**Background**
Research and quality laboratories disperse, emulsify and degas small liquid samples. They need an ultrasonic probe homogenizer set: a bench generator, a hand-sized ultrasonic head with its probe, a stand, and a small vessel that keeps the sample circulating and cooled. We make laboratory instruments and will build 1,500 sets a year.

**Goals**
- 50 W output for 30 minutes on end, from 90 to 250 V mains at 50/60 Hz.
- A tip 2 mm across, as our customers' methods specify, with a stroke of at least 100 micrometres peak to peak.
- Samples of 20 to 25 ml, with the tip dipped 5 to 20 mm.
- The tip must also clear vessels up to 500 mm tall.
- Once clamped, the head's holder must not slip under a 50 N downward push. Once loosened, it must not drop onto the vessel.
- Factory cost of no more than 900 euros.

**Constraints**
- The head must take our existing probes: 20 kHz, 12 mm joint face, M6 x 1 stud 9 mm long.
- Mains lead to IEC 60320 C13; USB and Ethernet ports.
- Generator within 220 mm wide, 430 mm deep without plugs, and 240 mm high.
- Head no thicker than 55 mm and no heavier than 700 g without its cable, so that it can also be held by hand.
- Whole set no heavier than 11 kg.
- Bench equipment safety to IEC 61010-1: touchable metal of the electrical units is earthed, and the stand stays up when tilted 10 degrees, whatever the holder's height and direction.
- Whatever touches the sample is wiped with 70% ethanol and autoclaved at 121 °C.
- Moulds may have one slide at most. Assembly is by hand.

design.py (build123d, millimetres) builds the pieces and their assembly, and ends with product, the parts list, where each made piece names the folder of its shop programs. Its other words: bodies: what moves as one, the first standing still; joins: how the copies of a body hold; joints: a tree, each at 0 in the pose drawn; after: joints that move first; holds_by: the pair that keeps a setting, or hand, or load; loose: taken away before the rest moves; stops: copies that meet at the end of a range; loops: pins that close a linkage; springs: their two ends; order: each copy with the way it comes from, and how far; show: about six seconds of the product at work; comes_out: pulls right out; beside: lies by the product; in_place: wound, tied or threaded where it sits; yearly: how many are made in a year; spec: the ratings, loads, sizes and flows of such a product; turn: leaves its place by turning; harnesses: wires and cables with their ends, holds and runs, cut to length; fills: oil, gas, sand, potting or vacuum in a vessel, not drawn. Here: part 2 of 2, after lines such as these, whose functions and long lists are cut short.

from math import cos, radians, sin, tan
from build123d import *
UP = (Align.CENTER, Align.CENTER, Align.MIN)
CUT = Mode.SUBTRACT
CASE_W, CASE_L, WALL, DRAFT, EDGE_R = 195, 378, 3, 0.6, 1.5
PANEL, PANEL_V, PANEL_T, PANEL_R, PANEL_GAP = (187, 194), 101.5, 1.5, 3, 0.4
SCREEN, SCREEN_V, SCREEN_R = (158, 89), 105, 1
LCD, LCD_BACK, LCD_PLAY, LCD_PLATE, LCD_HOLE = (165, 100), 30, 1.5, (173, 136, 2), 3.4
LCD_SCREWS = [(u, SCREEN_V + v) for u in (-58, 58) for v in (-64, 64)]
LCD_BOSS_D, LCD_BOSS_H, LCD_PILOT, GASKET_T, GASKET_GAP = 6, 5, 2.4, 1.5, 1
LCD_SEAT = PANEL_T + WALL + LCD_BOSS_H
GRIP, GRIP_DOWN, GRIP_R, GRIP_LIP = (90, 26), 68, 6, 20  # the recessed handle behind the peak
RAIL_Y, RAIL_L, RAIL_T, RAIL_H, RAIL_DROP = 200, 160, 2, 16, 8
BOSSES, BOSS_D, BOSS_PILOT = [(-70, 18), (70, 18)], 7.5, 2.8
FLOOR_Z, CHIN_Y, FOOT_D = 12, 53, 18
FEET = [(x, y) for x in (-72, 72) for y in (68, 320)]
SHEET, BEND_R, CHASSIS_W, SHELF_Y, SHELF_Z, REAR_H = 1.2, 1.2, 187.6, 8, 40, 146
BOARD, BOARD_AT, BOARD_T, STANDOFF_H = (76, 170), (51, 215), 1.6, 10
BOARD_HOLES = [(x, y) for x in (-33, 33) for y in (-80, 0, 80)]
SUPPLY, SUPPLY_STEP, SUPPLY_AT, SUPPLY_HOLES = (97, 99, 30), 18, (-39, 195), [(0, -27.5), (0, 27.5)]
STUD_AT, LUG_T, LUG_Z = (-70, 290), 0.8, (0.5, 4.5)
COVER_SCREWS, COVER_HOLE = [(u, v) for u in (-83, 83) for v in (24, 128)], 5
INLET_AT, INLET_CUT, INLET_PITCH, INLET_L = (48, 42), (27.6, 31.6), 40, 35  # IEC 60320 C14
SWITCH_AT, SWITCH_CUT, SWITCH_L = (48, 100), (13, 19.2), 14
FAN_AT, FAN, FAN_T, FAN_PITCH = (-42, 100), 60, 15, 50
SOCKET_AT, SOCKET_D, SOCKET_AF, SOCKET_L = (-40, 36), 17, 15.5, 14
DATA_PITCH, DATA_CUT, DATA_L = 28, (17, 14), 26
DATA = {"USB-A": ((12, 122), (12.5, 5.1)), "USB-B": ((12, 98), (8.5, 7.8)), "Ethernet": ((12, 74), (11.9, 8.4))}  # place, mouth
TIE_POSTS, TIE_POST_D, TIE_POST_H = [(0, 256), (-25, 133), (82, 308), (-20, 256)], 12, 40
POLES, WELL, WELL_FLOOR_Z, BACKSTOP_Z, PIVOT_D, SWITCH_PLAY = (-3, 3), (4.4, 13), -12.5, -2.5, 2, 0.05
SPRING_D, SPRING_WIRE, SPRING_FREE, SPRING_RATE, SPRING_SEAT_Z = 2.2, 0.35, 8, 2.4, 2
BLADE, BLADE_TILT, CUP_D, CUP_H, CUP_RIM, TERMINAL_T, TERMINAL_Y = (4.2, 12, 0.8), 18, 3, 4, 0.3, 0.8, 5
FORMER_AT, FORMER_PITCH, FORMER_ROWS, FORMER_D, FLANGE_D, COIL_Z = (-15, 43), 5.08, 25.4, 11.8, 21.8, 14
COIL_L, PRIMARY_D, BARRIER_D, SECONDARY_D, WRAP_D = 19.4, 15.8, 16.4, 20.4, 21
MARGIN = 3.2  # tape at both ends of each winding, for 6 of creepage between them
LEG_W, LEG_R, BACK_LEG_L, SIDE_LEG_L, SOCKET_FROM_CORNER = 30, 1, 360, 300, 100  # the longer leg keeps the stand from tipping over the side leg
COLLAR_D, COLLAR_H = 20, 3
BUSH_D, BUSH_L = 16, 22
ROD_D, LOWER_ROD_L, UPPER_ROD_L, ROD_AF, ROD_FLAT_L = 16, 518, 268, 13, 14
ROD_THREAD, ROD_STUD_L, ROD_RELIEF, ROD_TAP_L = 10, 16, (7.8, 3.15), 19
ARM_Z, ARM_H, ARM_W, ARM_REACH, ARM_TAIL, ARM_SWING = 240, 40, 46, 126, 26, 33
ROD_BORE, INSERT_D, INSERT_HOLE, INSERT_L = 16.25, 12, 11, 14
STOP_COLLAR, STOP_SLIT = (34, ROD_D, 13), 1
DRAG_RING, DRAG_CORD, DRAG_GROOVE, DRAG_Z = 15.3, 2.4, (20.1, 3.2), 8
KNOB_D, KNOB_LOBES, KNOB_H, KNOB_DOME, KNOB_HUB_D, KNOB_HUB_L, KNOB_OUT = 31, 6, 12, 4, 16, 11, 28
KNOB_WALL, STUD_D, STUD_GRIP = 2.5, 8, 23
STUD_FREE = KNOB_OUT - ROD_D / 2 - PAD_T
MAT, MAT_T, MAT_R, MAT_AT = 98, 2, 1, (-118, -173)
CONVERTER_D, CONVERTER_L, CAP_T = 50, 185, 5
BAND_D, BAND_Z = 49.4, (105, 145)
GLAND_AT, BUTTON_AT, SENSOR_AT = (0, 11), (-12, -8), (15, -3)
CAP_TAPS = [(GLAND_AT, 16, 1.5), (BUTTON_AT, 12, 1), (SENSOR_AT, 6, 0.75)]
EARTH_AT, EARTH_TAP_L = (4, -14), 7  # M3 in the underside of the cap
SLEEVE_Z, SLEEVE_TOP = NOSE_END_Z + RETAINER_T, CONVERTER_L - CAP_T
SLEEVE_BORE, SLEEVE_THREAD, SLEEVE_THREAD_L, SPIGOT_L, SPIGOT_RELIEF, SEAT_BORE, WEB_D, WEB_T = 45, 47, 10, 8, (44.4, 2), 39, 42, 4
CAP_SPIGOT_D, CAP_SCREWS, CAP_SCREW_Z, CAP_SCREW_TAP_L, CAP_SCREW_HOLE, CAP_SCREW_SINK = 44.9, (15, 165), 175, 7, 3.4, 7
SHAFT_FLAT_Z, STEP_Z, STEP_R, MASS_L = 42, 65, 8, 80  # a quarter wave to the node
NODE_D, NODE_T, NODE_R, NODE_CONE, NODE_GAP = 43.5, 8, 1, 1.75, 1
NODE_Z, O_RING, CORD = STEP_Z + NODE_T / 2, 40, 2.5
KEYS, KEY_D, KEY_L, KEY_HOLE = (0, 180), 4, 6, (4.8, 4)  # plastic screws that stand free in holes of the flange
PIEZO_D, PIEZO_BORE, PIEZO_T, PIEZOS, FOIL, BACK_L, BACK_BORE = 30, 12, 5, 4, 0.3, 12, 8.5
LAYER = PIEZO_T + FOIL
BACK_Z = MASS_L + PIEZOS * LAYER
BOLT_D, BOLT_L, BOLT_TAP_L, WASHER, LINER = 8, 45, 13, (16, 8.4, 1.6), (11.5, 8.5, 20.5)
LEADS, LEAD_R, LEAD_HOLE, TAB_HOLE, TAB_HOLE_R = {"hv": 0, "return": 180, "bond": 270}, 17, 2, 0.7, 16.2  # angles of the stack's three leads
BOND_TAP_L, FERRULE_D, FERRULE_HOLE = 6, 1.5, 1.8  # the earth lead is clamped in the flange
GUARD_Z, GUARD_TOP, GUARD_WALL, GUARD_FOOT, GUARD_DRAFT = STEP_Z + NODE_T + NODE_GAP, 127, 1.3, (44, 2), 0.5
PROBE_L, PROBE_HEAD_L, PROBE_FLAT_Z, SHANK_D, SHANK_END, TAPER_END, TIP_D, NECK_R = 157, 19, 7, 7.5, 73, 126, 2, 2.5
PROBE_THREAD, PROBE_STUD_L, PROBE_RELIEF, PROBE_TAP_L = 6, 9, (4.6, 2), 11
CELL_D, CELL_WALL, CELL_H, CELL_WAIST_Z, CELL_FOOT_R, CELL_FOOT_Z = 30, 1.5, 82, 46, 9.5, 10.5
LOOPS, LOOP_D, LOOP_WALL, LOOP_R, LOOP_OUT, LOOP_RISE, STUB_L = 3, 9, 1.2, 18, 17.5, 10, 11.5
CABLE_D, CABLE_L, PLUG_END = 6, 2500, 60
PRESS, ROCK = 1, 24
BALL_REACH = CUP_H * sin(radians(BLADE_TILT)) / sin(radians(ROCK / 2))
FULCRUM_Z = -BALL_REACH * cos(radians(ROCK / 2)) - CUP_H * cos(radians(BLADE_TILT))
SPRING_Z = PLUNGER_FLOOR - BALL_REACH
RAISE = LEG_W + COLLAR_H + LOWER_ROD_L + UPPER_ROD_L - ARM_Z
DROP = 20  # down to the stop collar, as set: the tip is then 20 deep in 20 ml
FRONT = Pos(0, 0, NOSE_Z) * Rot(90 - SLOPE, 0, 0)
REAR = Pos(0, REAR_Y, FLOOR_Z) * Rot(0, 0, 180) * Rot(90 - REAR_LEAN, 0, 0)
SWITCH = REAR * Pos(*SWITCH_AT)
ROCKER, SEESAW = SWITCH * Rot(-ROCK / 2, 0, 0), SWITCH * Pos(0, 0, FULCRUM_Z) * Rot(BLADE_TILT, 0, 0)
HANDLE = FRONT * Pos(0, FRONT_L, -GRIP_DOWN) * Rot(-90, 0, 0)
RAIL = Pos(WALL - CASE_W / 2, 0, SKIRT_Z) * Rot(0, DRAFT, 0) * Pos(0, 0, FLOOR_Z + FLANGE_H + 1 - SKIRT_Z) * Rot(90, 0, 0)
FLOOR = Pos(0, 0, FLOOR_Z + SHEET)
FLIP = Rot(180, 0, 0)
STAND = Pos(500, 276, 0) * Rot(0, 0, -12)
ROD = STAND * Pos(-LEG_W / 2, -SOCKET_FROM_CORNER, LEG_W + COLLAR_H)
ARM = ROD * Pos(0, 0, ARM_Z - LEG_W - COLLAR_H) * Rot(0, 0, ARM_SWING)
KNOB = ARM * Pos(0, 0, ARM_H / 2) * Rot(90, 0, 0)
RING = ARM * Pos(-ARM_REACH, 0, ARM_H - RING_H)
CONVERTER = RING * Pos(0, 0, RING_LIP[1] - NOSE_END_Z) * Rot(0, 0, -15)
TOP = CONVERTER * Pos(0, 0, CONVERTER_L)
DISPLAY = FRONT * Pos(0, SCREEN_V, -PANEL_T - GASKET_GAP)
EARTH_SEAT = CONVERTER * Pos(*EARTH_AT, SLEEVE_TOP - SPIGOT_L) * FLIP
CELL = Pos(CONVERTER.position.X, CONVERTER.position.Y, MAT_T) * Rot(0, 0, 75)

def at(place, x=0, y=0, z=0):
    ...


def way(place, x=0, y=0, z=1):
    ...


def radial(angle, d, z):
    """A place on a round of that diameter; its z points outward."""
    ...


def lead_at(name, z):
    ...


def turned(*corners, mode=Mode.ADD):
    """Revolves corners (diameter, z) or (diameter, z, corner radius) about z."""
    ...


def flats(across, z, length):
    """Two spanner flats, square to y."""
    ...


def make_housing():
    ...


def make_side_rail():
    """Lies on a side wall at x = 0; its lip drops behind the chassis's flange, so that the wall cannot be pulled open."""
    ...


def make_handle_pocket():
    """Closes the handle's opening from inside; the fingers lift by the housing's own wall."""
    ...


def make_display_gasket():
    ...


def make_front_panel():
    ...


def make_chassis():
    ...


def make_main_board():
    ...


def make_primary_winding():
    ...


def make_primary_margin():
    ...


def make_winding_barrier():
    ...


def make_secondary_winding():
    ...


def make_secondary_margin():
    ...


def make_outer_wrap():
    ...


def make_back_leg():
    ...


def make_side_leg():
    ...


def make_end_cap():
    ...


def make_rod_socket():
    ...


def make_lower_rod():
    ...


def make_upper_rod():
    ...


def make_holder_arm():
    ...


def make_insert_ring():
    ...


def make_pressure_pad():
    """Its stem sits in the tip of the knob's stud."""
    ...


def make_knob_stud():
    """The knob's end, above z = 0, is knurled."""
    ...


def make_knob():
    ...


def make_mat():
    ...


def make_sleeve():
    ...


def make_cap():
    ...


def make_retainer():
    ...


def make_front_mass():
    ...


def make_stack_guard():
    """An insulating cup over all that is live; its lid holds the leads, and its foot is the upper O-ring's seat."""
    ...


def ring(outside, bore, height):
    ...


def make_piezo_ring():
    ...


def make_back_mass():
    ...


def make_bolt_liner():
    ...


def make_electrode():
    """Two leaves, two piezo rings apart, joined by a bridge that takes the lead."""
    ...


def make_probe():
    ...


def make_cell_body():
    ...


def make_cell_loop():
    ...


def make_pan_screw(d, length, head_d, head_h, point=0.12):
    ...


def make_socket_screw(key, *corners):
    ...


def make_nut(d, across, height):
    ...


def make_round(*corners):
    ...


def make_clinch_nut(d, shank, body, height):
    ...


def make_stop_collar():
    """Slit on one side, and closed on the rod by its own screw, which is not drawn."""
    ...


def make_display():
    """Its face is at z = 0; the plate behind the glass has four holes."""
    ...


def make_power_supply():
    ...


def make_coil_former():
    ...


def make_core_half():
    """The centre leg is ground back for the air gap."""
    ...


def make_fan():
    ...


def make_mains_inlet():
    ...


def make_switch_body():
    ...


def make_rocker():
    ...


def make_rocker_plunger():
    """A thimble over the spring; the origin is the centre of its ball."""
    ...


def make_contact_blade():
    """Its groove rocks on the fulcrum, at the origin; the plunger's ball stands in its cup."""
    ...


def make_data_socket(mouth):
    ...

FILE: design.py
def make_tie_post():
    with BuildPart() as post:
        Cylinder(TIE_POST_D / 2, TIE_POST_H, align=UP)
        Cylinder(BOSS_PILOT / 2, 15, align=UP, mode=CUT)
        with Locations((0, 0, TIE_POST_H - 3)):
            Box(TIE_POST_D, 4.5, 1.8, align=UP, mode=CUT)
    return post.part


def make_converter_socket():
    with BuildPart() as socket:
        turned((0, -SOCKET_L), (SOCKET_D, -SOCKET_L), (SOCKET_D, 0), (21, 0), (21, 2), (SOCKET_D, 2), (SOCKET_D, 9), (0, 9))
        add(flats(SOCKET_AF, -SOCKET_L / 2, SOCKET_L), rotation=(0, 0, 90), mode=CUT)
    return socket.part


def make_dust_cap():
    with BuildPart() as cap:
        turned((5, 3), (7, 3), (7, 15, 0.5), (0, 15), (0, 9), (5, 9))
        with PolarLocations(4, 8):
            Cylinder(0.9, 15, align=UP, mode=CUT)
    return cap.part


def make_gland():
    with BuildPart() as gland:
        turned((CABLE_D, -8), (16, -8), (16, 0), (19, 0), (21, 3), (21, 14, 6), (CABLE_D, 14))
        with BuildSketch(Plane.XY.offset(-8)):
            RegularPolygon(9.5, 6, major_radius=False)
        extrude(amount=22, mode=Mode.INTERSECT)
    return gland.part


if __name__ == "__main__":
    m3, m4 = make_pan_screw(3, 6, 5.6, 2.4), make_pan_screw(4, 8, 8, 3.1)
    clinch3, clinch4 = make_clinch_nut(3, 4.2, 6.3, 1.5), make_clinch_nut(4, 5.4, 7.9, 2)
    end_cap, rod_socket, loop, piezo, electrode = make_end_cap(), make_rod_socket(), make_cell_loop(), make_piezo_ring(), make_electrode()
    foot = make_round((4.3, 0), (FOOT_D, 0), (FOOT_D - 2, -FLOOR_Z, 2), (9, -FLOOR_Z), (9, -4), (4.3, -4))
    display_screw, cap_screw = make_pan_screw(2.9, 9.5, 5.5, 2.4, 0.8), make_socket_screw(2, (0, -8), (3, -8), (3, -1.86), (6.72, 0), (0, 0))
    key_screw = make_socket_screw(2, (0, -KEY_L), (KEY_D, -KEY_L), (KEY_D, 0), (0, 0))
    front_screw, fan_screw = make_pan_screw(3.5, 13, 6.6, 2.9, 0.8), make_pan_screw(5.5, 9.5, 10.4, 4.56, 0.8)
    standoff, o_ring = ring(4.2, 3, STANDOFF_H), Torus((O_RING + CORD) / 2, CORD / 2)
    inside, board = REAR * Pos(0, 0, -SHEET), Pos(*BOARD_AT, FLOOR_Z + STANDOFF_H)
    former = board * Pos(*FORMER_AT, BOARD_T)
    coil = former * Pos(0, COIL_L / 2, COIL_Z) * Rot(90, 0, 0)
    assembly = Compound(children=[
        Location() * make_chassis(),  # Chassis-1
        Location() * make_housing(),  # Housing-1
        FRONT * Pos(0, PANEL_V, -PANEL_T) * make_front_panel(),  # Front panel-1
        HANDLE * Pos(0, -GRIP_LIP / 2, -WALL) * FLIP * make_handle_pocket(),  # Handle pocket-1
        *[Pos(0, RAIL_Y) * Rot(0, 0, turn) * RAIL * make_side_rail() for turn in (0, 180)],  # Side rail
        FRONT * Pos(0, SCREEN_V, -PANEL_T - GASKET_T) * make_display_gasket(),  # Display gasket-1
        DISPLAY * make_display(),  # Touch display-1
        *[FRONT * Pos(u, v, -LCD_SEAT - LCD_PLATE[2]) * FLIP * display_screw for u, v in LCD_SCREWS],  # Display screw
        *[Pos(x, y, SHELF_Z - SHEET) * FLIP * front_screw for x, y in BOSSES],  # Front screw
        *[REAR * Pos(u, v, WALL) * m4 for u, v in COVER_SCREWS],  # Cover screw
        *[inside * Pos(u, v) * FLIP * clinch4 for u, v in COVER_SCREWS],  # Clinch nut M4
        *[FLOOR * Pos(x, y) * clinch4 for x, y in FEET],  # Clinch nut M4
        *[Pos(x, y, FLOOR_Z) * foot for x, y in FEET],  # Foot
        *[Pos(x, y, FLOOR_Z - 4) * FLIP * m4 for x, y in FEET],  # Foot screw
        *[board * Pos(x, y, -STANDOFF_H) * standoff for x, y in BOARD_HOLES],  # Standoff
        board * make_main_board(),  # Main board-1
        former * make_coil_former(),  # Coil former-1
        *[coil * Pos(0, 0, z) * make_primary_margin() for z in (0, COIL_L - MARGIN)],  # Primary margin
        coil * Pos(0, 0, MARGIN) * make_primary_winding(),  # Primary winding-1
        coil * make_winding_barrier(),  # Winding barrier-1
        *[coil * Pos(0, 0, z) * make_secondary_margin() for z in (0, COIL_L - MARGIN)],  # Secondary margin
        coil * Pos(0, 0, MARGIN) * make_secondary_winding(),  # Secondary winding-1
        coil * make_outer_wrap(),  # Outer wrap-1
        *[former * Pos(0, 0, COIL_Z) * Rot(s * 90, 0, 0) * make_core_half() for s in (1, -1)],  # Core half
        *[board * Pos(x, y, BOARD_T) * m3 for x, y in BOARD_HOLES],  # Board screw
        FLOOR * Pos(*SUPPLY_AT) * make_power_supply(),  # Power supply-1
        *[Pos(*SUPPLY_AT, FLOOR_Z) * Pos(x, y) * FLIP * make_pan_screw(3, 4, 5.6, 2.4) for x, y in SUPPLY_HOLES],  # Supply screw
        *[FLOOR * Pos(x, y) * make_tie_post() for x, y in TIE_POSTS],  # Tie post
        *[Pos(x, y, FLOOR_Z) * FLIP * front_screw for x, y in TIE_POSTS],  # Post screw
        Pos(*STUD_AT, FLOOR_Z) * Cylinder(2, 12, align=UP),  # Earth stud-1
        *[FLOOR * Pos(*STUD_AT, z) * ring(8, 4.3, 0.5) for z in (0, LUG_Z[1] + LUG_T)],  # Toothed washer
        *[FLOOR * Pos(*STUD_AT, z + LUG_T) * make_nut(4, 7, 3.2) for z in (LUG_Z[0], LUG_Z[1] + 0.5)],  # Earth nut
        inside * Pos(*FAN_AT) * make_fan(),  # Fan-1
        *[REAR * Pos(*FAN_AT) * corner * fan_screw for corner in GridLocations(FAN_PITCH, FAN_PITCH, 2, 2)],  # Fan screw
        REAR * Pos(*INLET_AT) * make_mains_inlet(),  # Mains inlet-1
        *[inside * Pos(*INLET_AT) * Pos(s * INLET_PITCH / 2, 0) * FLIP * clinch3 for s in (-1, 1)],  # Clinch nut M3
        *[REAR * Pos(*INLET_AT) * Pos(s * INLET_PITCH / 2, 0, 2.5) * m3 for s in (-1, 1)],  # Inlet screw
        SWITCH * make_switch_body(),  # Mains switch-1
        ROCKER * make_rocker(),  # Rocker-1
        *[ROCKER * Pos(x, 0, SPRING_Z) * ring(SPRING_D, SPRING_D - 2 * SPRING_WIRE, SPRING_SEAT_Z - SPRING_Z) for x in POLES],  # Rocker spring
        *[ROCKER * Pos(x, 0, -BALL_REACH) * make_rocker_plunger() for x in POLES],  # Rocker plunger
        *[SEESAW * Pos(x, 0) * make_contact_blade() for x in POLES],  # Contact blade
        inside * Pos(*DATA["USB-A"][0]) * make_data_socket(DATA["USB-A"][1]),  # USB-A socket-1
        inside * Pos(*DATA["USB-B"][0]) * make_data_socket(DATA["USB-B"][1]),  # USB-B socket-1
        inside * Pos(*DATA["Ethernet"][0]) * make_data_socket(DATA["Ethernet"][1]),  # Ethernet socket-1
        *[REAR * Pos(u + s * DATA_PITCH / 2, v) * m3 for (u, v), _ in DATA.values() for s in (-1, 1)],  # Data screw
        REAR * Pos(*SOCKET_AT) * make_converter_socket(),  # Converter socket-1
        inside * Pos(*SOCKET_AT) * FLIP * make_nut(SOCKET_D, 22, 4),  # Socket nut-1
        REAR * Pos(*SOCKET_AT) * make_round((SOCKET_D, 2), (21, 2), (21, 18), (19, 19), (19, 50), (11, PLUG_END), (0, PLUG_END), (0, 9), (SOCKET_D, 9)),  # Converter plug-1
        STAND * make_back_leg(),  # Back leg-1
        STAND * Rot(0, 0, 90) * make_side_leg(),  # Side leg-1
        STAND * Pos(-BACK_LEG_L, -LEG_W / 2, LEG_W / 2) * Rot(0, -90, 0) * end_cap,  # End cap-1
        STAND * Pos(-LEG_W / 2, -SIDE_LEG_L, LEG_W / 2) * Rot(90, 0, 0) * end_cap,  # End cap-2
        STAND * Pos(-SOCKET_FROM_CORNER, -LEG_W / 2, LEG_W) * rod_socket,  # Rod socket-1
        ROD * Pos(0, 0, -COLLAR_H) * rod_socket,  # Rod socket-2
        ROD * Rot(0, 0, 105) * make_lower_rod(),  # Lower rod-1
        ROD * Pos(0, 0, LOWER_ROD_L) * Rot(0, 0, 37) * make_upper_rod(),  # Upper rod-1
        ARM * Pos(0, 0, -DROP - STOP_COLLAR[2]) * make_stop_collar(),  # Stop collar-1
        ARM * make_holder_arm(),  # Holder arm-1
        ARM * Pos(0, 0, DRAG_Z) * Torus((DRAG_RING + DRAG_CORD) / 2, DRAG_CORD / 2),  # Friction O-ring-1
        RING * make_insert_ring(),  # Insert ring-1
        KNOB * Pos(0, 0, ROD_D / 2) * make_pressure_pad(),  # Pressure pad-1
        KNOB * Pos(0, 0, ARM_W / 2) * make_round((STUD_D, 0), (INSERT_D, 0), (INSERT_D, -INSERT_L), (STUD_D, -INSERT_L)),  # Thread insert-1
        KNOB * Pos(0, 0, KNOB_OUT) * make_knob_stud(),  # Knob stud-1
        KNOB * Pos(0, 0, KNOB_OUT) * make_knob(),  # Knob-1
        STAND * Pos(*MAT_AT) * make_mat(),  # Mat-1
        CELL * make_cell_body(),  # Cell body-1
        *[CELL * Rot(0, 0, 360 / LOOPS * k) * loop for k in range(LOOPS)],  # Cell loop
        CONVERTER * make_sleeve(),  # Sleeve-1
        CONVERTER * make_cap(),  # Cap-1
        CONVERTER * make_retainer(),  # Retainer-1
        CONVERTER * make_front_mass(),  # Front mass-1
        *[CONVERTER * Pos(0, 0, z) * o_ring for z in (STEP_Z, STEP_Z + NODE_T)],  # O-ring
        CONVERTER * Pos(0, 0, GUARD_Z) * make_stack_guard(),  # Stack guard-1
        *[CONVERTER * radial(a, CONVERTER_D - 0.4, NODE_Z) * key_screw for a in KEYS],  # Key screw
        CONVERTER * radial(LEADS["bond"], 2 * LEAD_R + FERRULE_D, NODE_Z) * Pos(0, 0, 3) * make_socket_screw(1.5, (0, -3), (3, -3), (3, 0), (0, 0)),  # Bond screw-1
        *[CONVERTER * radial(a, CONVERTER_D, CAP_SCREW_Z) * Pos(0, 0, -0.14) * cap_screw for a in CAP_SCREWS],  # Cap screw
        CONVERTER * Pos(0, 0, MASS_L) * Rot(0, 0, 180) * electrode,  # Electrode-1
        CONVERTER * Pos(0, 0, MASS_L + LAYER) * electrode,  # Electrode-2
        *[CONVERTER * Pos(0, 0, MASS_L + FOIL + k * LAYER + k % 2 * PIEZO_T) * Rot(180 * k, 0, 0) * piezo for k in range(PIEZOS)],  # Piezo ring
        CONVERTER * Pos(0, 0, MASS_L) * make_bolt_liner(),  # Bolt liner-1
        CONVERTER * Pos(0, 0, BACK_Z) * make_back_mass(),  # Back mass-1
        CONVERTER * Pos(0, 0, BACK_Z + BACK_L) * ring(*WASHER),  # Bolt washer-1
        CONVERTER * Pos(0, 0, BACK_Z + BACK_L + WASHER[2]) * make_socket_screw(6, (0, -BOLT_L), (BOLT_D, -BOLT_L), (BOLT_D, 0), (13, 0), (13, 8), (0, 8)),  # Centre bolt-1
        EARTH_SEAT * ring(6, 3.2, 0.4),  # Earth washer-1
        EARTH_SEAT * Pos(0, 0, LUG_T + 0.4) * m3,  # Earth screw-1
        TOP * Pos(*GLAND_AT) * make_gland(),  # Cable gland-1
        TOP * Pos(*BUTTON_AT) * make_round((0, -18), (12, -18), (12, 0), (15, 0), (15, 0.8), (11, 1.2), (11, -3), (0, -3)),  # Button body-1
        TOP * Pos(*BUTTON_AT) * make_round((0, PRESS - 3), (10.9, PRESS - 3), (10.9, 2, 0.5), (0, 2)),  # Button-1
        TOP * Pos(*SENSOR_AT) * make_round((0, -14), (4.5, -14), (4.5, -9), (6, -9), (6, 0), (7.5, 0), (7.5, 3), (5, 3), (5, 9), (0, 9)),  # Sensor socket-1
        TOP * Pos(*SENSOR_AT) * make_dust_cap(),  # Dust cap-1
        CONVERTER * Rot(0, 0, -70) * make_probe(),  # Probe-1
    ])


def copies(name, first, last=None):
    """copies("Foot", 4) is Foot-1 to Foot-4."""
    return [f"{name}-{k}" for k in (range(first, last + 1) if last else range(1, first + 1))]


def put(names, direction=(0, 0, 1), travel=30):
    return {"put": [names] if isinstance(names, str) else names, "from": list(direction), "travel": travel}


def screwed_round(name, angles):
    return [put(f"{name}-{k}", way(CONVERTER * radial(angle, 0, 0))) for k, angle in enumerate(angles, 1)]


def made(name, material, finish, **more):
    return {name: {"folder": name.lower().replace(" ", "_"), "material": material, "finish": finish, **more}}


def thread(male, d, pitch, start, end, x=0, y=0):
    return {"male": male, "d": d, "pitch": pitch, "from": [x, y, start], "to": [x, y, end]}


BELOW, BEHIND, WITHIN, AHEAD, OUT = (0, 0, -1), way(REAR), way(REAR, z=-1), way(FRONT), way(KNOB)
SIDEWAYS = way(CONVERTER, 0, 1, 0)
BLACK, STEEL = "black plastic", "stainless steel"
WINDINGS = {**dict.fromkeys([*copies("Primary margin", 2), "Primary winding-1"], "Coil former-1"), "Winding barrier-1": "Primary winding-1",  # each layer, and what it is wound on
            **dict.fromkeys([*copies("Secondary margin", 2), "Secondary winding-1"], "Winding barrier-1"), "Outer wrap-1": "Secondary winding-1"}
SWITCH_UNIT = f"rocker switch, two poles, 250 V 6 A, snap-in, 5 N, plungers sprung with {SPRING_RATE} N/mm, free length {SPRING_FREE}"
SPRINGS, PLUNGERS, BLADES = (copies(name, len(POLES)) for name in ("Rocker spring", "Rocker plunger", "Contact blade"))
CELL_COPIES = ["Cell body-1", *copies("Cell loop", LOOPS)]
CONVERTER_COPIES = ["Sleeve-1", "Cap-1", "Retainer-1", "Front mass-1", *copies("O-ring", 2), *copies("Electrode", 2), *copies("Piezo ring", PIEZOS), "Bolt liner-1",
                    "Back mass-1", "Centre bolt-1", "Cable gland-1", "Button body-1", "Sensor socket-1", "Dust cap-1", "Earth washer-1", "Earth screw-1",
                    "Stack guard-1", "Bolt washer-1", "Bond screw-1", *copies("Key screw", 2), *copies("Cap screw", 2)]

# Handling
KNOB_GRIP, ARM_GRIP = at(KNOB, z=KNOB_OUT + KNOB_HUB_L + KNOB_H / 2), at(ARM, -ARM_REACH / 2, 0, ARM_H / 2)
CLAMP, SLIDING = [["Pressure pad-1", "Lower rod-1"], ["Knob stud-1", "Thread insert-1"]], ["weight", ["Friction O-ring-1", "Lower rod-1"], ["Holder arm-1", "Lower rod-1"]]

# Wiring; the detachable mains lead is left off, and the terminals and ports of bought units are places only
SUPPLY_SCREWS = {pin: at(FLOOR * Pos(*SUPPLY_AT), 9.5 * k - 34, SUPPLY[1] / 2 - 6, SUPPLY_STEP) for k, pin in enumerate(("L", "N", "PE", "GND", "+24V"))}
SWITCH_BACK, INLET_BACK, SOCKET_BACK = REAR * Pos(*SWITCH_AT, -SWITCH_L), REAR * Pos(*INLET_AT, -INLET_L), REAR * Pos(*SOCKET_AT, -SOCKET_L)
PORTS = {"USB-A": (-15, "USB-A", "USB cable", 4), "USB-B": (-35, "USB-C", "USB cable", 4), "Ethernet": (-58, "RJ45", "Cat6", 4.5)}  # place on the display, plug, lead
COIL = [at(Pos(-110, 630) * Rot(0, 0, 45 * k), 119 - 1.5 * k, 0, 4) for k in range(15)]  # the spare cable lies behind the generator
CABLE_WAY = [[365, 165, 467], [420, 200, 430], [450, 250, 355], [450, 290, 275], [422, 330, 175], [402, 370, 85], [365, 410, 28], [315, 420, 8], [197, 435, 4], [90, 480, 4], *COIL, [-20, 525, 22], [35, 485, 47]]


def act(name, joint, grip, point, hold, by, *curve):
    return {"act": name, "joint": joint, "from": curve[0][0], "to": curve[-1][0], "grip": grip, "at": point, "hold": hold, "by": by, "curve": [list(p) for p in curve], "source": "worked"}


def terminals(copy, by, out, **pins):
    middle = [round(sum(v) / len(pins), 3) for v in zip(*pins.values())]
    return {"on": copy, "by": by, "at": middle, "out": list(out), "pins": pins}


def supply_end(*pins):
    return terminals("Power supply-1", "fork", (0, 1, 0), **{pin: SUPPLY_SCREWS[pin] for pin in pins}) | {"row": [0, 0, 1]}


def stud_end(z, out):
    return {"on": "Earth stud-1", "by": "ring M4", "at": at(FLOOR, *STUD_AT, z), "out": out, "row": [0, 0, 1]}


def board_end(ref):
    return {"board": "Main board-1", "ref": ref}


def display_end(by, u):
    return {"on": "Touch display-1", "by": by, "at": at(DISPLAY, u, 20, -LCD_BACK), "out": way(FRONT, z=-1), "row": [1, 0, 0]}


def tied(post, above):
    return {"tie": f"Tie post-{post}", "at": at(FLOOR, *TIE_POSTS[post - 1], TIE_POST_H + above), "along": [0, 1, 0]}


def stack_end(name, copy, by, z):
    return {"on": copy, "by": by, "at": at(CONVERTER * lead_at(name, z)), "out": [0, 0, 1]}


SIGNALS = {"BUTTON": "yellow", "TEMP": "green", "GND": "grey"}
CORES = [("HV", "red", 0.25, "hv.1"), ("RETURN", "black", 0.25, "return.1"), ("BUTTON", "yellow", 0.25, "button.BUTTON"), ("TEMP", "green", 0.25, "sensor.TEMP"),
         ("GND", "grey", 0.25, "button.GND"), ("PE", "green-yellow", 0.75, "earth.1")]
SERVICE_LOOP = [330, [-45, 100, 50], [-76, 125, 55], [-76, 170, 68], [-50, 195, 82], [-25, 165, 95]]  # lets the hood lie on its side by the chassis
HARNESSES = [
    {"name": "Mains", "after": "Power supply-1",
     "ends": {"inlet": terminals("Mains inlet-1", "spade 6.3", WITHIN, L=at(INLET_BACK, -7, 8), N=at(INLET_BACK, 7, 8)),
              "switch": terminals("Mains switch-1", "spade 4.8", WITHIN, L=at(SWITCH_BACK, -3.5, -TERMINAL_Y), N=at(SWITCH_BACK, 3.5, -TERMINAL_Y))},
     "runs": [["inlet", 80, "switch"]],
     "wires": [["L", "inlet.L", "switch.L", "0.75 mm2 brown", 1.5], ["N", "inlet.N", "switch.N", "0.75 mm2 blue", 1.5]]},
    {"name": "Switched mains", "after": "Power supply-1",
     "ends": {"switch": terminals("Mains switch-1", "spade 4.8", WITHIN, L=at(SWITCH_BACK, -3.5, TERMINAL_Y), N=at(SWITCH_BACK, 3.5, TERMINAL_Y)), "supply": supply_end("L", "N")},
     "runs": [{"via": ["switch", 145, "supply"], "cover": "sleeve"}],
     "wires": [["L", "switch.L", "supply.L", "0.75 mm2 brown", 1.5], ["N", "switch.N", "supply.N", "0.75 mm2 blue", 1.5]]},
    {"name": "Earth", "after": "Toothed washer-1",
     "ends": {"inlet": terminals("Mains inlet-1", "spade 6.3", WITHIN, PE=at(INLET_BACK, 0, -8)), "stud": stud_end(LUG_Z[0], [0, 1, 0])},
     "runs": [["inlet", 55, "stud"]],
     "wires": [["PE", "inlet.PE", "stud.1", "0.75 mm2 green-yellow"]]},
    {"name": "Bonding", "after": "Power supply-1",
     "ends": {"stud": stud_end(LUG_Z[1], [1, 0, 0]), "supply": supply_end("PE"), "socket": terminals("Converter socket-1", "solder", WITHIN, PE=at(SOCKET_BACK, 0, 5))},
     "runs": [["stud", 60, "supply"], ["stud", 145, "socket"]],
     "wires": [["PE", "stud.1", f"{end}.PE", "0.75 mm2 green-yellow"] for end in ("supply", "socket")]},
    {"name": "Low voltage", "after": "@electronics",
     "ends": {"supply": supply_end("GND", "+24V"), "power": board_end("J1"), "signals": board_end("J5"),
              "socket": terminals("Converter socket-1", "solder", WITHIN, **{net: at(SOCKET_BACK, 4, 2.5 * k - 2.5) for k, net in enumerate(SIGNALS)})},
     "holds": {"tie": tied(1, 2.5)},
     "runs": [{"via": via, "cover": "twisted"} for via in (["supply", 85, [-22, 280, 44], "tie"], ["tie", 118, "power"], ["socket", 115, "tie"], ["tie", 143, "signals"])],
     "wires": [["+24V>VIN", "supply.+24V", "power.1", "0.75 mm2 red", 3], ["GND", "supply.GND", "power.2", "0.75 mm2 black", 3],
               *[[net, f"socket.{net}", f"signals.{k + 1}", f"AWG26 {colour}", 0.01] for k, (net, colour) in enumerate(SIGNALS.items())]]},
    {"name": "Fan", "after": "@electronics",
     "ends": {"fan": {"on": "Fan-1", "by": "lead", "at": at(REAR * Pos(*FAN_AT), 2 - FAN / 2, -18, -SHEET - FAN_T), "out": WITHIN}, "board": board_end("J4")},
     "holds": {"tie": tied(3, 1.5)},
     "runs": [{"via": ["fan", 68, "tie", 142, "board"], "cover": "twisted"}],
     "wires": [["+24V", "fan.1", "board.1", "AWG24 red", 0.1], ["GND", "fan.2", "board.2", "AWG24 black", 0.1]]},
    {"name": "Output", "after": "@electronics",
     "ends": {"socket": terminals("Converter socket-1", "solder", WITHIN, HV=at(SOCKET_BACK, -4, 2.5), RETURN=at(SOCKET_BACK, -4, -2.5)), "board": board_end("J2")},
     "runs": [{"via": ["socket", 95, "board"], "cover": "twisted"}],
     "wires": [["HV", "socket.HV", "board.1", "AWG22 600 V red", 0.3], ["RETURN", "socket.RETURN", "board.3", "AWG22 600 V black", 0.3]]},
    {"name": "Display", "after": "@electronics",
     "ends": {"board": board_end("J3"), "display": display_end("JST XH 4", 10),
              **{kind: {"on": f"{kind} socket-1", "by": "mould", "at": at(REAR, *DATA[kind][0], -SHEET - DATA_L), "out": WITHIN} for kind in PORTS},
              **{f"{kind} plug": display_end(plug, u) for kind, (u, plug, _, _) in PORTS.items()}},
     "holds": {"rear tie": tied(4, 4.5), "tie": tied(2, 5)},
     "runs": [{"via": ["board", 110, [5, 165, 58], "tie", *SERVICE_LOOP, "display"], "cover": "sleeve"}, ["rear tie", 125, "tie"],
              *[[kind, 122 - 14 * k, "rear tie"] for k, kind in enumerate(PORTS)], *[["tie", *SERVICE_LOOP, f"{kind} plug"] for kind in PORTS]],
     "wires": [[net, f"board.{k + 1}", f"display.{k + 1}", f"AWG24 {colour}", 0.2] for k, (net, colour) in enumerate({"+24V": "red", "GND": "black", "TX": "white", "RX": "blue"}.items())],
     "cables": [{"kind": lead, "d": d, "from": kind, "to": f"{kind} plug", "amps": 0.5} for kind, (_, _, lead, d) in PORTS.items()]},

    {"name": "Converter", "after": "O-ring-2",  # the guard slides down the three leads, and silicone holds them in its lid; all slack lies above it
     "ends": {"plug": {"on": "Converter socket-1", "drawn": "Converter plug-1", "by": "M17 6", "at": at(REAR, *SOCKET_AT, PLUG_END), "out": BEHIND, "after": "Converter plug-1"},
              "strip": {"by": "strip", "at": at(TOP, *GLAND_AT, -25), "along": list(BELOW), "body": "converter"},
              "hv": stack_end("hv", "Electrode-2", "solder", MASS_L + 3 * LAYER + FOIL),
              "return": stack_end("return", "Electrode-1", "solder", MASS_L + 2 * LAYER + FOIL),
              "bond": stack_end("bond", "Front mass-1", "ferrule", STEP_Z + NODE_T),
              "earth": {"on": "Cap-1", "by": "ring M3", "at": at(EARTH_SEAT, z=0.4), "out": way(CONVERTER * Rot(0, 0, 25), 0, 1, 0), "row": list(BELOW)},
              "button": terminals("Button body-1", "solder", BELOW, BUTTON=at(TOP * Pos(*BUTTON_AT), -2, 0, -18), GND=at(TOP * Pos(*BUTTON_AT), 2, 0, -18)),
              "sensor": terminals("Sensor socket-1", "solder", BELOW, TEMP=at(TOP * Pos(*SENSOR_AT), 0, -1, -14), GND=at(TOP * Pos(*SENSOR_AT), 0, 1, -14))},
     "holds": {"gland": {"by": "Cable gland-1", "at": at(TOP, *GLAND_AT, 3), "along": [0, 0, 1], "after": "@lid"},
               **{f"{name} lid": {"by": "glue", "on": "Stack guard-1", "at": at(CONVERTER * lead_at(name, GUARD_TOP)), "along": [0, 0, 1], "after": "Stack guard-1"} for name in LEADS}},
     "runs": [["strip", 28, "gland", CABLE_L, *CABLE_WAY, "plug"], ["strip", 65, at(CONVERTER, -6, 2, 143), "button"], ["strip", 65, at(CONVERTER, 8, 4, 144), "sensor"],
              ["strip", 75, at(CONVERTER, -8, 14, 147), at(CONVERTER, -14, 11, 160), "earth"],
              {"via": ["strip", 44, "hv lid"], "cover": "sleeve"}, ["strip", 44, "return lid"], ["earth", 85, at(CONVERTER, -16, 6, 160), at(CONVERTER, -12, -8, 146), "bond lid"],
              ["hv lid", 30, "hv"], ["return lid", 35.3, "return"], ["bond lid", 49.2, "bond"]],
     "cables": [{"kind": "5x0.25 screened PTFE cable 600 V with earth core", "d": CABLE_D, "from": "plug", "to": "strip",  # its screen, clamped in the plug's shell, is not listed
                 "cores": [[net, str(k), str(k), f"{colour} {size} mm2", 0.3] for k, (net, colour, size, _) in enumerate(CORES, 1)]}],
     "wires": [*[[net, f"strip.{k}", end, f"{size} mm2 PTFE 600 V {colour}", 0.3] for k, (net, colour, size, end) in enumerate(CORES, 1)],
               ["GND", "button.GND", "sensor.GND", "0.25 mm2 PTFE grey", 0.01], ["PE", "earth.1", "bond.1", "0.75 mm2 PTFE green-yellow"]]},  # the probe's own way to earth
]

product = {
    "name": "Ultrasonic probe homogenizer set, 50 W",
    "yearly": 1500,
    "pieces": {
        **made("Housing", "PC-ABS V0", "#d9dadc plastic"),
        **made("Front panel", "PC", "#e2e3e5 plastic"),
        **made("Handle pocket", "PC-ABS V0", "#d9dadc plastic"),
        **made("Side rail", "PC-ABS V0", "#d9dadc plastic"),
        **made("Display gasket", "foam", "dark grey foam"),  # closed cells
        **made("Chassis", "steel DC01", "#cfd0d2 paint"),
        **made("Main board", "FR4", "green"),
        **made("Primary winding", "copper winding", "copper"),
        **made("Primary margin", "insulation winding", "white plastic"),
        **made("Winding barrier", "insulation winding", "yellow plastic"),
        **made("Secondary margin", "insulation winding", "white plastic"),
        **made("Outer wrap", "insulation winding", "yellow plastic"),
        **made("Secondary winding", "copper winding", "copper"),
        **made("Back leg", "stainless steel 304", STEEL),
        **made("Side leg", "stainless steel 304", STEEL),
        **made("End cap", "TPE", BLACK),
        **made("Rod socket", "stainless steel 304", STEEL, threads=[thread(False, ROD_THREAD, 1.5, COLLAR_H, COLLAR_H - BUSH_L)]),
        **made("Lower rod", "stainless steel 303", STEEL, threads=[thread(True, ROD_THREAD, 1.5, -ROD_RELIEF[1], -ROD_STUD_L), thread(False, ROD_THREAD, 1.5, LOWER_ROD_L, LOWER_ROD_L - ROD_TAP_L)]),
        **made("Upper rod", "stainless steel 303", STEEL, threads=[thread(True, ROD_THREAD, 1.5, -ROD_RELIEF[1], -ROD_STUD_L)]),
        **made("Holder arm", "acetal (POM)", BLACK),
        **made("Insert ring", "acetal (POM)", BLACK),
        **made("Pressure pad", "brass C360", "brass"),
        **made("Knob stud", "stainless steel 303", STEEL, threads=[thread(True, STUD_D, 1.25, -STUD_FREE, -3)]),
        **made("Knob", "PA6-GF30", BLACK),
        **made("Mat", "silicone", "#123f85 rubber"),
        **made("Cell body", "borosilicate glass 3.3", "clear"),
        **made("Cell loop", "borosilicate glass 3.3", "clear"),
        **made("Sleeve", "aluminium 6061-T6", "#1e1e20 anodised", threads=[thread(False, SLEEVE_THREAD, 1, SLEEVE_Z, SLEEVE_Z + SLEEVE_THREAD_L)]),  # sleeve, cap and retainer are anodised with their threads and the sleeve's countersinks masked
        **made("Cap", "aluminium 6061-T6", "#1e1e20 anodised", threads=[*[thread(False, d, pitch, CONVERTER_L, SLEEVE_TOP - SPIGOT_L, *place) for place, d, pitch in CAP_TAPS],
                                                                   thread(False, 3, 0.5, SLEEVE_TOP - SPIGOT_L, SLEEVE_TOP - SPIGOT_L + EARTH_TAP_L, *EARTH_AT)]),
        **made("Retainer", "aluminium 6061-T6", "#1e1e20 anodised", threads=[thread(True, SLEEVE_THREAD, 1, SLEEVE_Z + SPIGOT_RELIEF[1], SLEEVE_Z + SPIGOT_L)]),
        **made("Front mass", "titanium grade 5", "titanium", threads=[thread(False, PROBE_THREAD, 1, 0, PROBE_TAP_L), thread(False, BOLT_D, 1.25, MASS_L, MASS_L - BOLT_TAP_L)]),
        **made("Stack guard", "PEI", "#b9a45a plastic"),
        **made("Electrode", "beryllium copper", "copper"),
        **made("Bolt liner", "PTFE", "white plastic"),
        **made("Back mass", "stainless steel 303", STEEL),
        **made("Probe", "titanium grade 5", "titanium", threads=[thread(True, PROBE_THREAD, 1, PROBE_RELIEF[1], PROBE_STUD_L)]),
        "Touch display": {"bought": "7 inch touch display 24 V 5 W with serial port, USB and Ethernet", "finish": "#f7f9fc plastic", "grams": 380},
        "Piezo ring": {"bought": "piezo ring 30 x 12 x 5, hard PZT, silvered and poled, plus face marked", "material": "ceramic PZT", "finish": "#b9a45a plastic", "grams": 22.5},  # plus faces toward Electrode-2
        "Power supply": {"bought": "enclosed power supply 90-264 V to 24 V 75 W", "finish": "aluminium", "grams": 300, "threads": [thread(False, 3, 0.5, 0, 3, *p) for p in SUPPLY_HOLES]},
        "Fan": {"bought": "fan 60 x 15, 24 V 1.5 W", "finish": BLACK, "grams": 35},
        "Mains inlet": {"bought": "mains inlet C14 with filter and fuse T2A, 250 V", "finish": BLACK, "grams": 45},
        "Mains switch": {"bought": SWITCH_UNIT, "finish": BLACK, "grams": 3.8},
        "Rocker": {"bought": SWITCH_UNIT, "finish": BLACK, "grams": 1},
        "Rocker spring": {"bought": SWITCH_UNIT, "material": "spring steel", "finish": "steel", "grams": 0.05},
        "Rocker plunger": {"bought": SWITCH_UNIT, "material": "PBT-GF30 V0", "finish": "white plastic", "grams": 0.03},  # greased
        "Contact blade": {"bought": SWITCH_UNIT, "material": "brass", "finish": "silver", "grams": 0.5},  # silver-plated
        **{f"{kind} socket": {"bought": f"{kind} panel socket with lead", "finish": BLACK, "grams": 12,
                              "threads": [thread(False, 3, 0.5, 0, -6, s * DATA_PITCH / 2) for s in (-1, 1)]} for kind in DATA},
        "Converter socket": {"bought": "M17 panel socket with two flats, 5 poles and earth, 630 V", "finish": "nickel", "grams": 15, "threads": [thread(True, SOCKET_D, 1, 0, -SOCKET_L), thread(True, SOCKET_D, 1, 2, 9)]},
        "Converter plug": {"bought": "M17 screened cable plug, 5 poles and earth, 630 V", "finish": "nickel", "grams": 30, "threads": [thread(False, SOCKET_D, 1, 2, 9)]},
        "Cable gland": {"bought": "low cable gland M16 with strain relief, for 4 to 8 mm", "finish": BLACK, "grams": 6, "threads": [thread(True, 16, 1.5, 0, -8)]},
        "Button body": {"bought": "push button switch M12, 24 V 50 mA", "finish": STEEL, "grams": 7, "threads": [thread(True, 12, 1, 0, -12)]},
        "Button": {"bought": "push button switch M12, 24 V 50 mA", "finish": STEEL, "grams": 1},
        "Sensor socket": {"bought": "M5 sensor socket, 2 poles", "finish": "#1e1e20 paint", "grams": 3, "threads": [thread(True, 6, 0.75, 0, -9), thread(True, 5, 0.5, 3, 9)]},
        "Dust cap": {"bought": "M5 dust cap", "finish": BLACK, "grams": 0.5, "threads": [thread(False, 5, 0.5, 3, 9)]},
        "Foot": {"bought": "screw-on rubber foot 18 x 12 with steel washer", "material": "rubber", "finish": "black rubber", "grams": 3},
        "Tie post": {"bought": "screw-on cable tie standoff 12 x 40", "material": "PA66", "finish": "white plastic", "grams": 4},
        "Coil former": {"bought": "ETD29 coil former, 13 pins", "material": "PET", "finish": BLACK, "grams": 6},
        "Core half": {"bought": "ETD29 ferrite core half, gap 0.05", "material": "ferrite", "finish": "#2b2b2d paint", "grams": 14},
        "O-ring": {"bought": "ORING 40x2.5", "material": "rubber FKM"},  # greased, so that the retainer slips on it
        "Friction O-ring": {"bought": f"ORING {DRAG_RING}x{DRAG_CORD}", "material": "rubber EPDM"},
        "Stop collar": {"bought": "one-piece clamp collar for 16 mm shafts, 34 x 13, with M5 screw", "material": "aluminium 6061-T6", "finish": "aluminium", "grams": 25},
        "Thread insert": {"bought": "self-tapping threaded insert M8 x 14, outside M12", "material": "brass", "finish": "brass", "grams": 5,
                          "threads": [thread(False, STUD_D, 1.25, 0, -INSERT_L), thread(True, INSERT_D, -1.5, 0, -INSERT_L)]},
        "Centre bolt": {"bought": "ISO4762 M8x45"},
        "Bolt washer": {"bought": "ISO7089 M8"},
        "Key screw": {"bought": "PEEK set screw M4 x 6", "material": "PEEK", "finish": "#b8a88a plastic", "grams": 0.1, "threads": [thread(True, KEY_D, 0.7, 0, -KEY_L)]},
        "Bond screw": {"bought": "ISO4026 M3x3"},
        "Cap screw": {"bought": "ISO10642 M3x8"},  # in bare countersinks: they earth the sleeve
        "Display screw": {"bought": "TAPPING 2.9x9.5"},
        **{f"{use} screw": {"bought": "TAPPING 3.5x13"} for use in ("Front", "Post")},
        "Fan screw": {"bought": "TAPPING 5.5x9.5"},
        **{f"{use} screw": {"bought": "ISO7045 M4x8"} for use in ("Cover", "Foot")},
        **{f"{use} screw": {"bought": "ISO7045 M3x6"} for use in ("Board", "Inlet", "Data", "Earth")},
        "Supply screw": {"bought": "ISO7045 M3x4"},  # the supply lets a screw in 3 deep
        "Clinch nut M4": {"bought": "CLINCH M4"},
        "Clinch nut M3": {"bought": "CLINCH M3"},
        "Standoff": {"bought": "STANDOFF M3x10"},
        "Earth stud": {"bought": "STUD M4x12"},
        "Toothed washer": {"bought": "toothed lock washer DIN 6798 A 4.3", "finish": "zinc steel", "grams": 0.1},
        "Earth washer": {"bought": "toothed lock washer DIN 6798 A 3.2", "finish": "zinc steel", "grams": 0.05},
        "Earth nut": {"bought": "ISO4032 M4"},
        "Socket nut": {"bought": "panel nut M17 x 1", "finish": "nickel", "grams": 6, "threads": [thread(False, SOCKET_D, 1, 0, 4)]},
    },
    "bodies": {
        "frame": ["Back leg-1", "Side leg-1"],  # stand, generator and mat stand apart on the bench, and count as one body
        "arm": ["Holder arm-1", "Insert ring-1", "Thread insert-1", "Friction O-ring-1"],
        "knob": ["Knob-1", "Knob stud-1", "Pressure pad-1"],
        "converter": CONVERTER_COPIES,
        "probe": ["Probe-1"],
        "button": ["Button-1"],
        "rocker": ["Rocker-1", *SPRINGS],
        "plungers": PLUNGERS,  # the two poles move as one
        "blades": BLADES,
        "cell": CELL_COPIES,
    },
    "joins": [
        *[[part, "Chassis-1", "press"] for part in [*copies("Clinch nut M4", 8), *copies("Clinch nut M3", 2), *copies("Standoff", 6), "Earth stud-1"]],
        ["Mains switch-1", "Chassis-1", "snap"],
        ["Front panel-1", "Housing-1", "glue"],  # self-adhesive back
        ["Display gasket-1", "Front panel-1", "glue"],
        *[[part, "Housing-1", "glue"] for part in ["Handle pocket-1", *copies("Side rail", 2)]],  # solvent cement
        ["Coil former-1", "Main board-1", "solder"],  # the ends of the windings, sleeved across the margins and soldered to its pins, are not drawn
        *[[outer, inner, "glue"] for outer, inner in WINDINGS.items()],  # varnish
        *[[margin, wrap, "glue"] for name, wrap in (("Primary margin", "Winding barrier-1"), ("Secondary margin", "Outer wrap-1")) for margin in copies(name, 2)],
        *[[half, "Coil former-1", "glue"] for half in copies("Core half", 2)],
        ["Back leg-1", "Side leg-1", "weld"],  # TIG, ground flush
        ["Rod socket-1", "Back leg-1", "weld"],
        ["Rod socket-2", "Side leg-1", "weld"],
        ["End cap-1", "Back leg-1", "press"],
        ["End cap-2", "Side leg-1", "press"],
        ["Stop collar-1", "Lower rod-1", "press"],  # clamped by its own screw
        ["Insert ring-1", "Holder arm-1", "rests"],
        ["Knob-1", "Knob stud-1", "overmould"],
        ["Pressure pad-1", "Knob stud-1", "glue"],  # retaining compound
        *[[part, "Sleeve-1", "glue"] for part in ["Retainer-1", *copies("Key screw", 2)]],  # thread lock
        ["Bond screw-1", "Front mass-1", "glue"],  # thread lock
        *[[loop, "Cell body-1", "weld"] for loop in copies("Cell loop", LOOPS)],  # fused in the flame, and annealed as one
    ],
    "joints": [  # the rods, the plug and the dust cap unscrew too, but have no joints
        {"name": "knob", "type": "screw", "on": "arm", "moves": "knob", "at": at(KNOB), "axis": OUT, "pitch": 1.25, "range": [0, 360 * 10], "comes_out": True},
        {"name": "lift", "type": "turn-slide", "on": "frame", "moves": "arm", "at": at(ARM), "axis": [0, 0, 1], "range": {"slide": [-DROP, RAISE], "turn": [-180, 180]}, "after": {"knob": 180}, "comes_out": True,
         "holds_by": ["Pressure pad-1", "Lower rod-1"]},  # the range ends on the stop collar, which can be clamped anywhere on the rod
        {"name": "converter", "type": "slide", "on": "arm", "moves": "converter", "at": at(RING), "axis": [0, 0, 1], "range": [0, 240], "comes_out": True},  # it also turns freely in its ring
        {"name": "probe", "type": "screw", "on": "converter", "moves": "probe", "at": at(CONVERTER), "axis": [0, 0, -1], "pitch": 1, "range": [0, 360 * PROBE_STUD_L], "comes_out": True},
        {"name": "button", "type": "slide", "on": "converter", "moves": "button", "at": at(TOP, *BUTTON_AT), "axis": [0, 0, -1], "range": [0, PRESS]},
        {"name": "mains", "type": "hinge", "on": "frame", "moves": "rocker", "at": at(REAR, *SWITCH_AT), "axis": way(REAR, 1, 0, 0), "range": [0, ROCK]},
        {"name": "plungers", "type": "slide", "on": "rocker", "moves": "plungers", "at": at(ROCKER, POLES[0]), "axis": way(ROCKER), "range": [0, BALL_REACH + CUP_H + FULCRUM_Z]},
        {"name": "blades", "type": "hinge", "on": "frame", "moves": "blades", "at": at(SEESAW), "axis": way(SEESAW, -1, 0, 0), "range": [0, 2 * BLADE_TILT]},
        {"name": "cell", "type": "slide", "on": "frame", "moves": "cell", "at": at(CELL), "axis": way(STAND, -0.56, -0.72, 0.41), "range": [0, 120], "loose": True, "after": {"knob": 180, "lift.slide": 100}},  # one way out of many
    ],
    "stops": [
        {"joint": "knob", "at": 0, "between": ["Pressure pad-1", "Lower rod-1"]},
        {"joint": "lift.slide", "at": -DROP, "between": ["Holder arm-1", "Stop collar-1"]},
        {"joint": "converter", "at": 0, "between": ["Retainer-1", "Insert ring-1"]},
        {"joint": "probe", "at": 0, "between": ["Probe-1", "Front mass-1"]},
        *[{"joint": "mains", "at": end, "between": ["Contact blade-1", "Mains switch-1"]} for end in (0, ROCK)],  # on its rest, and on the contact
    ],
    "loops": [{"between": ["plungers", "blades"], "type": "ball", "at": at(SEESAW, POLES[0], 0, CUP_H), "axis": way(SEESAW, 1, 0, 0)}],
    "springs": [{"copy": spring, "from": ["plungers", at(ROCKER, x, 0, SPRING_Z)], "to": ["rocker", at(ROCKER, x, 0, SPRING_SEAT_Z)]} for spring, x in zip(SPRINGS, POLES)],
    "harnesses": HARNESSES,
    "fills": [{"in": "Cell body-1", "of": "water", "litres": 0.025}],
    "spec": {
        "volts": 230, "watts": 75, "grams": 9650,  # what the supply may deliver; the mass with the stand
        "mates": [["Front mass-1", "M6"]],  # takes the other probes of the range
        "wetted": ["Probe-1", *CELL_COPIES], "meets": ["water", "ethanol", "autoclave"], "range_c": [0, 121],
        "loads": [{"joint": "knob", "newton_metres": 2}],
        "acts": [
            act("screw the probe on", "probe", "Probe-1", at(CONVERTER, z=-PROBE_FLAT_Z), "Front mass-1", [["Probe-1", "Front mass-1"], "two spanners"], (360 * PROBE_STUD_L, 5), (10, 10), (0, 4000)),
            act("lower the converter into the ring", "converter", "Sleeve-1", at(CONVERTER, z=BAND_Z[1]), "Holder arm-1", ["weight"], (240, -6), (0, -6)),
            act("loosen the knob", "knob", "Knob-1", KNOB_GRIP, "Holder arm-1", CLAMP, (0, 800), (20, 20), (180, 10)),
            act("raise the arm", "lift.slide", "Holder arm-1", ARM_GRIP, "Side leg-1", SLIDING, (0, 30), (2, 26), (100, 26)),
            act("take the cell away", "cell", "Cell body-1", at(CELL, z=CELL_H - 10), "Mat-1", ["weight"], (0, 0.25), (120, 0.25)),
            act("swing the arm", "lift.turn", "Holder arm-1", ARM_GRIP, "Side leg-1", SLIDING, (0, 2.5), (-3, 2), (-30, 2)),
            act("lower the probe into the sample", "lift.slide", "Holder arm-1", ARM_GRIP, "Side leg-1", SLIDING, (100, 9), (98, 5), (0, 5)),
            act("tighten the knob", "knob", "Knob-1", KNOB_GRIP, "Holder arm-1", CLAMP, (180, 10), (20, 20), (0, 1000)),
            act("switch on", "mains", "Rocker-1", at(SWITCH, 0, -6, 5), "Housing-1", [*SPRINGS, *map(list, zip(PLUNGERS, BLADES))], (0, 4.9), (6, 2.5), (ROCK / 2, 0.5), (23, -2.7), (ROCK, 0)),
            act("key press", "button", "Button-1", at(TOP, *BUTTON_AT, 2), "Sleeve-1", ["bought switch's spring"], (0, 1.5), (PRESS, 3.5)),
        ],
    },
    "beside": ["Mat-1", *CELL_COPIES],
    "order": [
        {"put": ["Chassis-1"]},  # nuts, standoffs and stud are pressed in before the powder coat
        put([*copies("Clinch nut M4", 4), *copies("Clinch nut M3", 2)], WITHIN),
        put(copies("Clinch nut M4", 5, 8)),
        put([*copies("Standoff", 6), "Earth stud-1"], BELOW),
        put(copies("Foot", 4), BELOW),
        put(copies("Foot screw", 4), BELOW),
        put("Fan-1", WITHIN),
        put(copies("Fan screw", 4), BEHIND),
        put(["Mains inlet-1", "Converter socket-1"], BEHIND, 50),
        put(copies("Inlet screw", 2), BEHIND),
        put("Socket nut-1", WITHIN),
        put("Toothed washer-1"),
        put("Earth nut-1"),
        put(["Mains switch-1", "Rocker-1", *SPRINGS, *PLUNGERS, *BLADES], BEHIND),
        put([f"{kind} socket-1" for kind in DATA], WITHIN),
        put(copies("Data screw", 6), BEHIND),
        put("Power supply-1", travel=160),
        put("Toothed washer-2"),
        put("Earth nut-2"),
        put(copies("Supply screw", 2), BELOW),
        put(copies("Tie post", 4)),
        put(copies("Post screw", 4), BELOW),
        {"group": "transformer", "steps": [{"put": ["Coil former-1"]}, *[{"put": [layer], "in_place": "wound"} for layer in WINDINGS], put("Core half-1", (0, -1, 0)), put("Core half-2", (0, 1, 0))]},
        {"group": "electronics", "steps": [{"put": ["Main board-1"]}, put("@transformer")]},
        put("@electronics", travel=160),
        put(copies("Board screw", 6)),
        {"group": "hood", "steps": [{"put": ["Housing-1"]}, put("Handle pocket-1", way(HANDLE, z=-1)), put("Front panel-1", AHEAD),
                                    put("Side rail-1", (1, 0, 0)), put("Side rail-2", (-1, 0, 0)),
                                    *[put(names, way(FRONT, z=-1), 60) for names in ("Display gasket-1", "Touch display-1", copies("Display screw", 4))]]},
        put("@hood", travel=170),
        put(copies("Cover screw", 4), BEHIND),
        put(copies("Front screw", 2), BELOW),
        {"group": "base", "steps": [{"put": ["Back leg-1"]}, put("Side leg-1", way(STAND, 0, -1, 0)), put(copies("Rod socket", 2)),
                                    put("End cap-1", way(STAND, -1, 0, 0)), put("End cap-2", way(STAND, 0, -1, 0))]},
        put("@base"),
        put("Lower rod-1"),
        put("Stop collar-1", travel=360),
        put("Upper rod-1"),
        {"group": "holder", "steps": [{"put": ["Holder arm-1"]}, put("Friction O-ring-1", BELOW), put("Thread insert-1", OUT)]},
        put("@holder", travel=600),
        {"group": "clamp", "steps": [{"put": ["Knob stud-1"]}, put("Knob-1", OUT), put("Pressure pad-1", way(KNOB, z=-1))]},  # the knob is moulded on, not put on
        put("@clamp", OUT),
        put("Insert ring-1", travel=40),
        put("Mat-1"),
        {"group": "rosette", "steps": [{"put": ["Cell body-1"]}, *[put(f"Cell loop-{k + 1}", way(CELL * Rot(0, 0, 360 / LOOPS * k), 1, 0, 0)) for k in range(LOOPS)]]},
        put("@rosette"),
        {"group": "stack", "steps": [{"put": ["Front mass-1"]}, put("Electrode-1"), put("Piezo ring-1", SIDEWAYS, 40), put("Electrode-2", way(CONVERTER, 1, 0, 0), 40),
                                     *[put(f"Piezo ring-{k}", SIDEWAYS, 40) for k in (2, 3, 4)], put("Bolt liner-1"), put("Back mass-1"), put("Bolt washer-1"), put("Centre bolt-1", travel=50),
                                     put("O-ring-2", travel=60), put("Bond screw-1", way(CONVERTER, 0, -1, 0)), put("Stack guard-1", travel=60)]},
        {"group": "lid", "steps": [{"put": ["Cap-1"]}, put(["Cable gland-1", "Sensor socket-1"]), put(["Button body-1", "Button-1"]), put("Dust cap-1"),
                                   put("Earth washer-1", BELOW), put("Earth screw-1", BELOW)]},
        {"group": "transducer", "steps": [{"put": ["Sleeve-1"]}, put("@stack", BELOW, 90), *screwed_round("Key screw", KEYS), put("O-ring-1", BELOW, 80), put("Retainer-1", BELOW, 80),
                                          put("@lid"), *screwed_round("Cap screw", CAP_SCREWS), put("Probe-1", BELOW)]},
        put("@transducer", travel=240),
        put("Converter plug-1", BEHIND),
    ],
    "show": [
        {"move": {"mains": ROCK}, "seconds": 0.2},
        {"move": {"knob": 180}, "seconds": 0.5},
        {"move": {"lift.slide": 320}, "seconds": 1.2},
        {"move": {"lift.turn": -30}, "seconds": 0.4},
        {"move": {"lift.turn": 0}, "seconds": 0.4},
        {"move": {"lift.slide": 0}, "seconds": 1.2},
        {"move": {"knob": 0}, "seconds": 0.5},
        {"move": {"button": PRESS}, "seconds": 0.3},
        {"move": {"button": 0}, "seconds": 0.3},
        {"light": True, "seconds": 1.5},
    ],
}
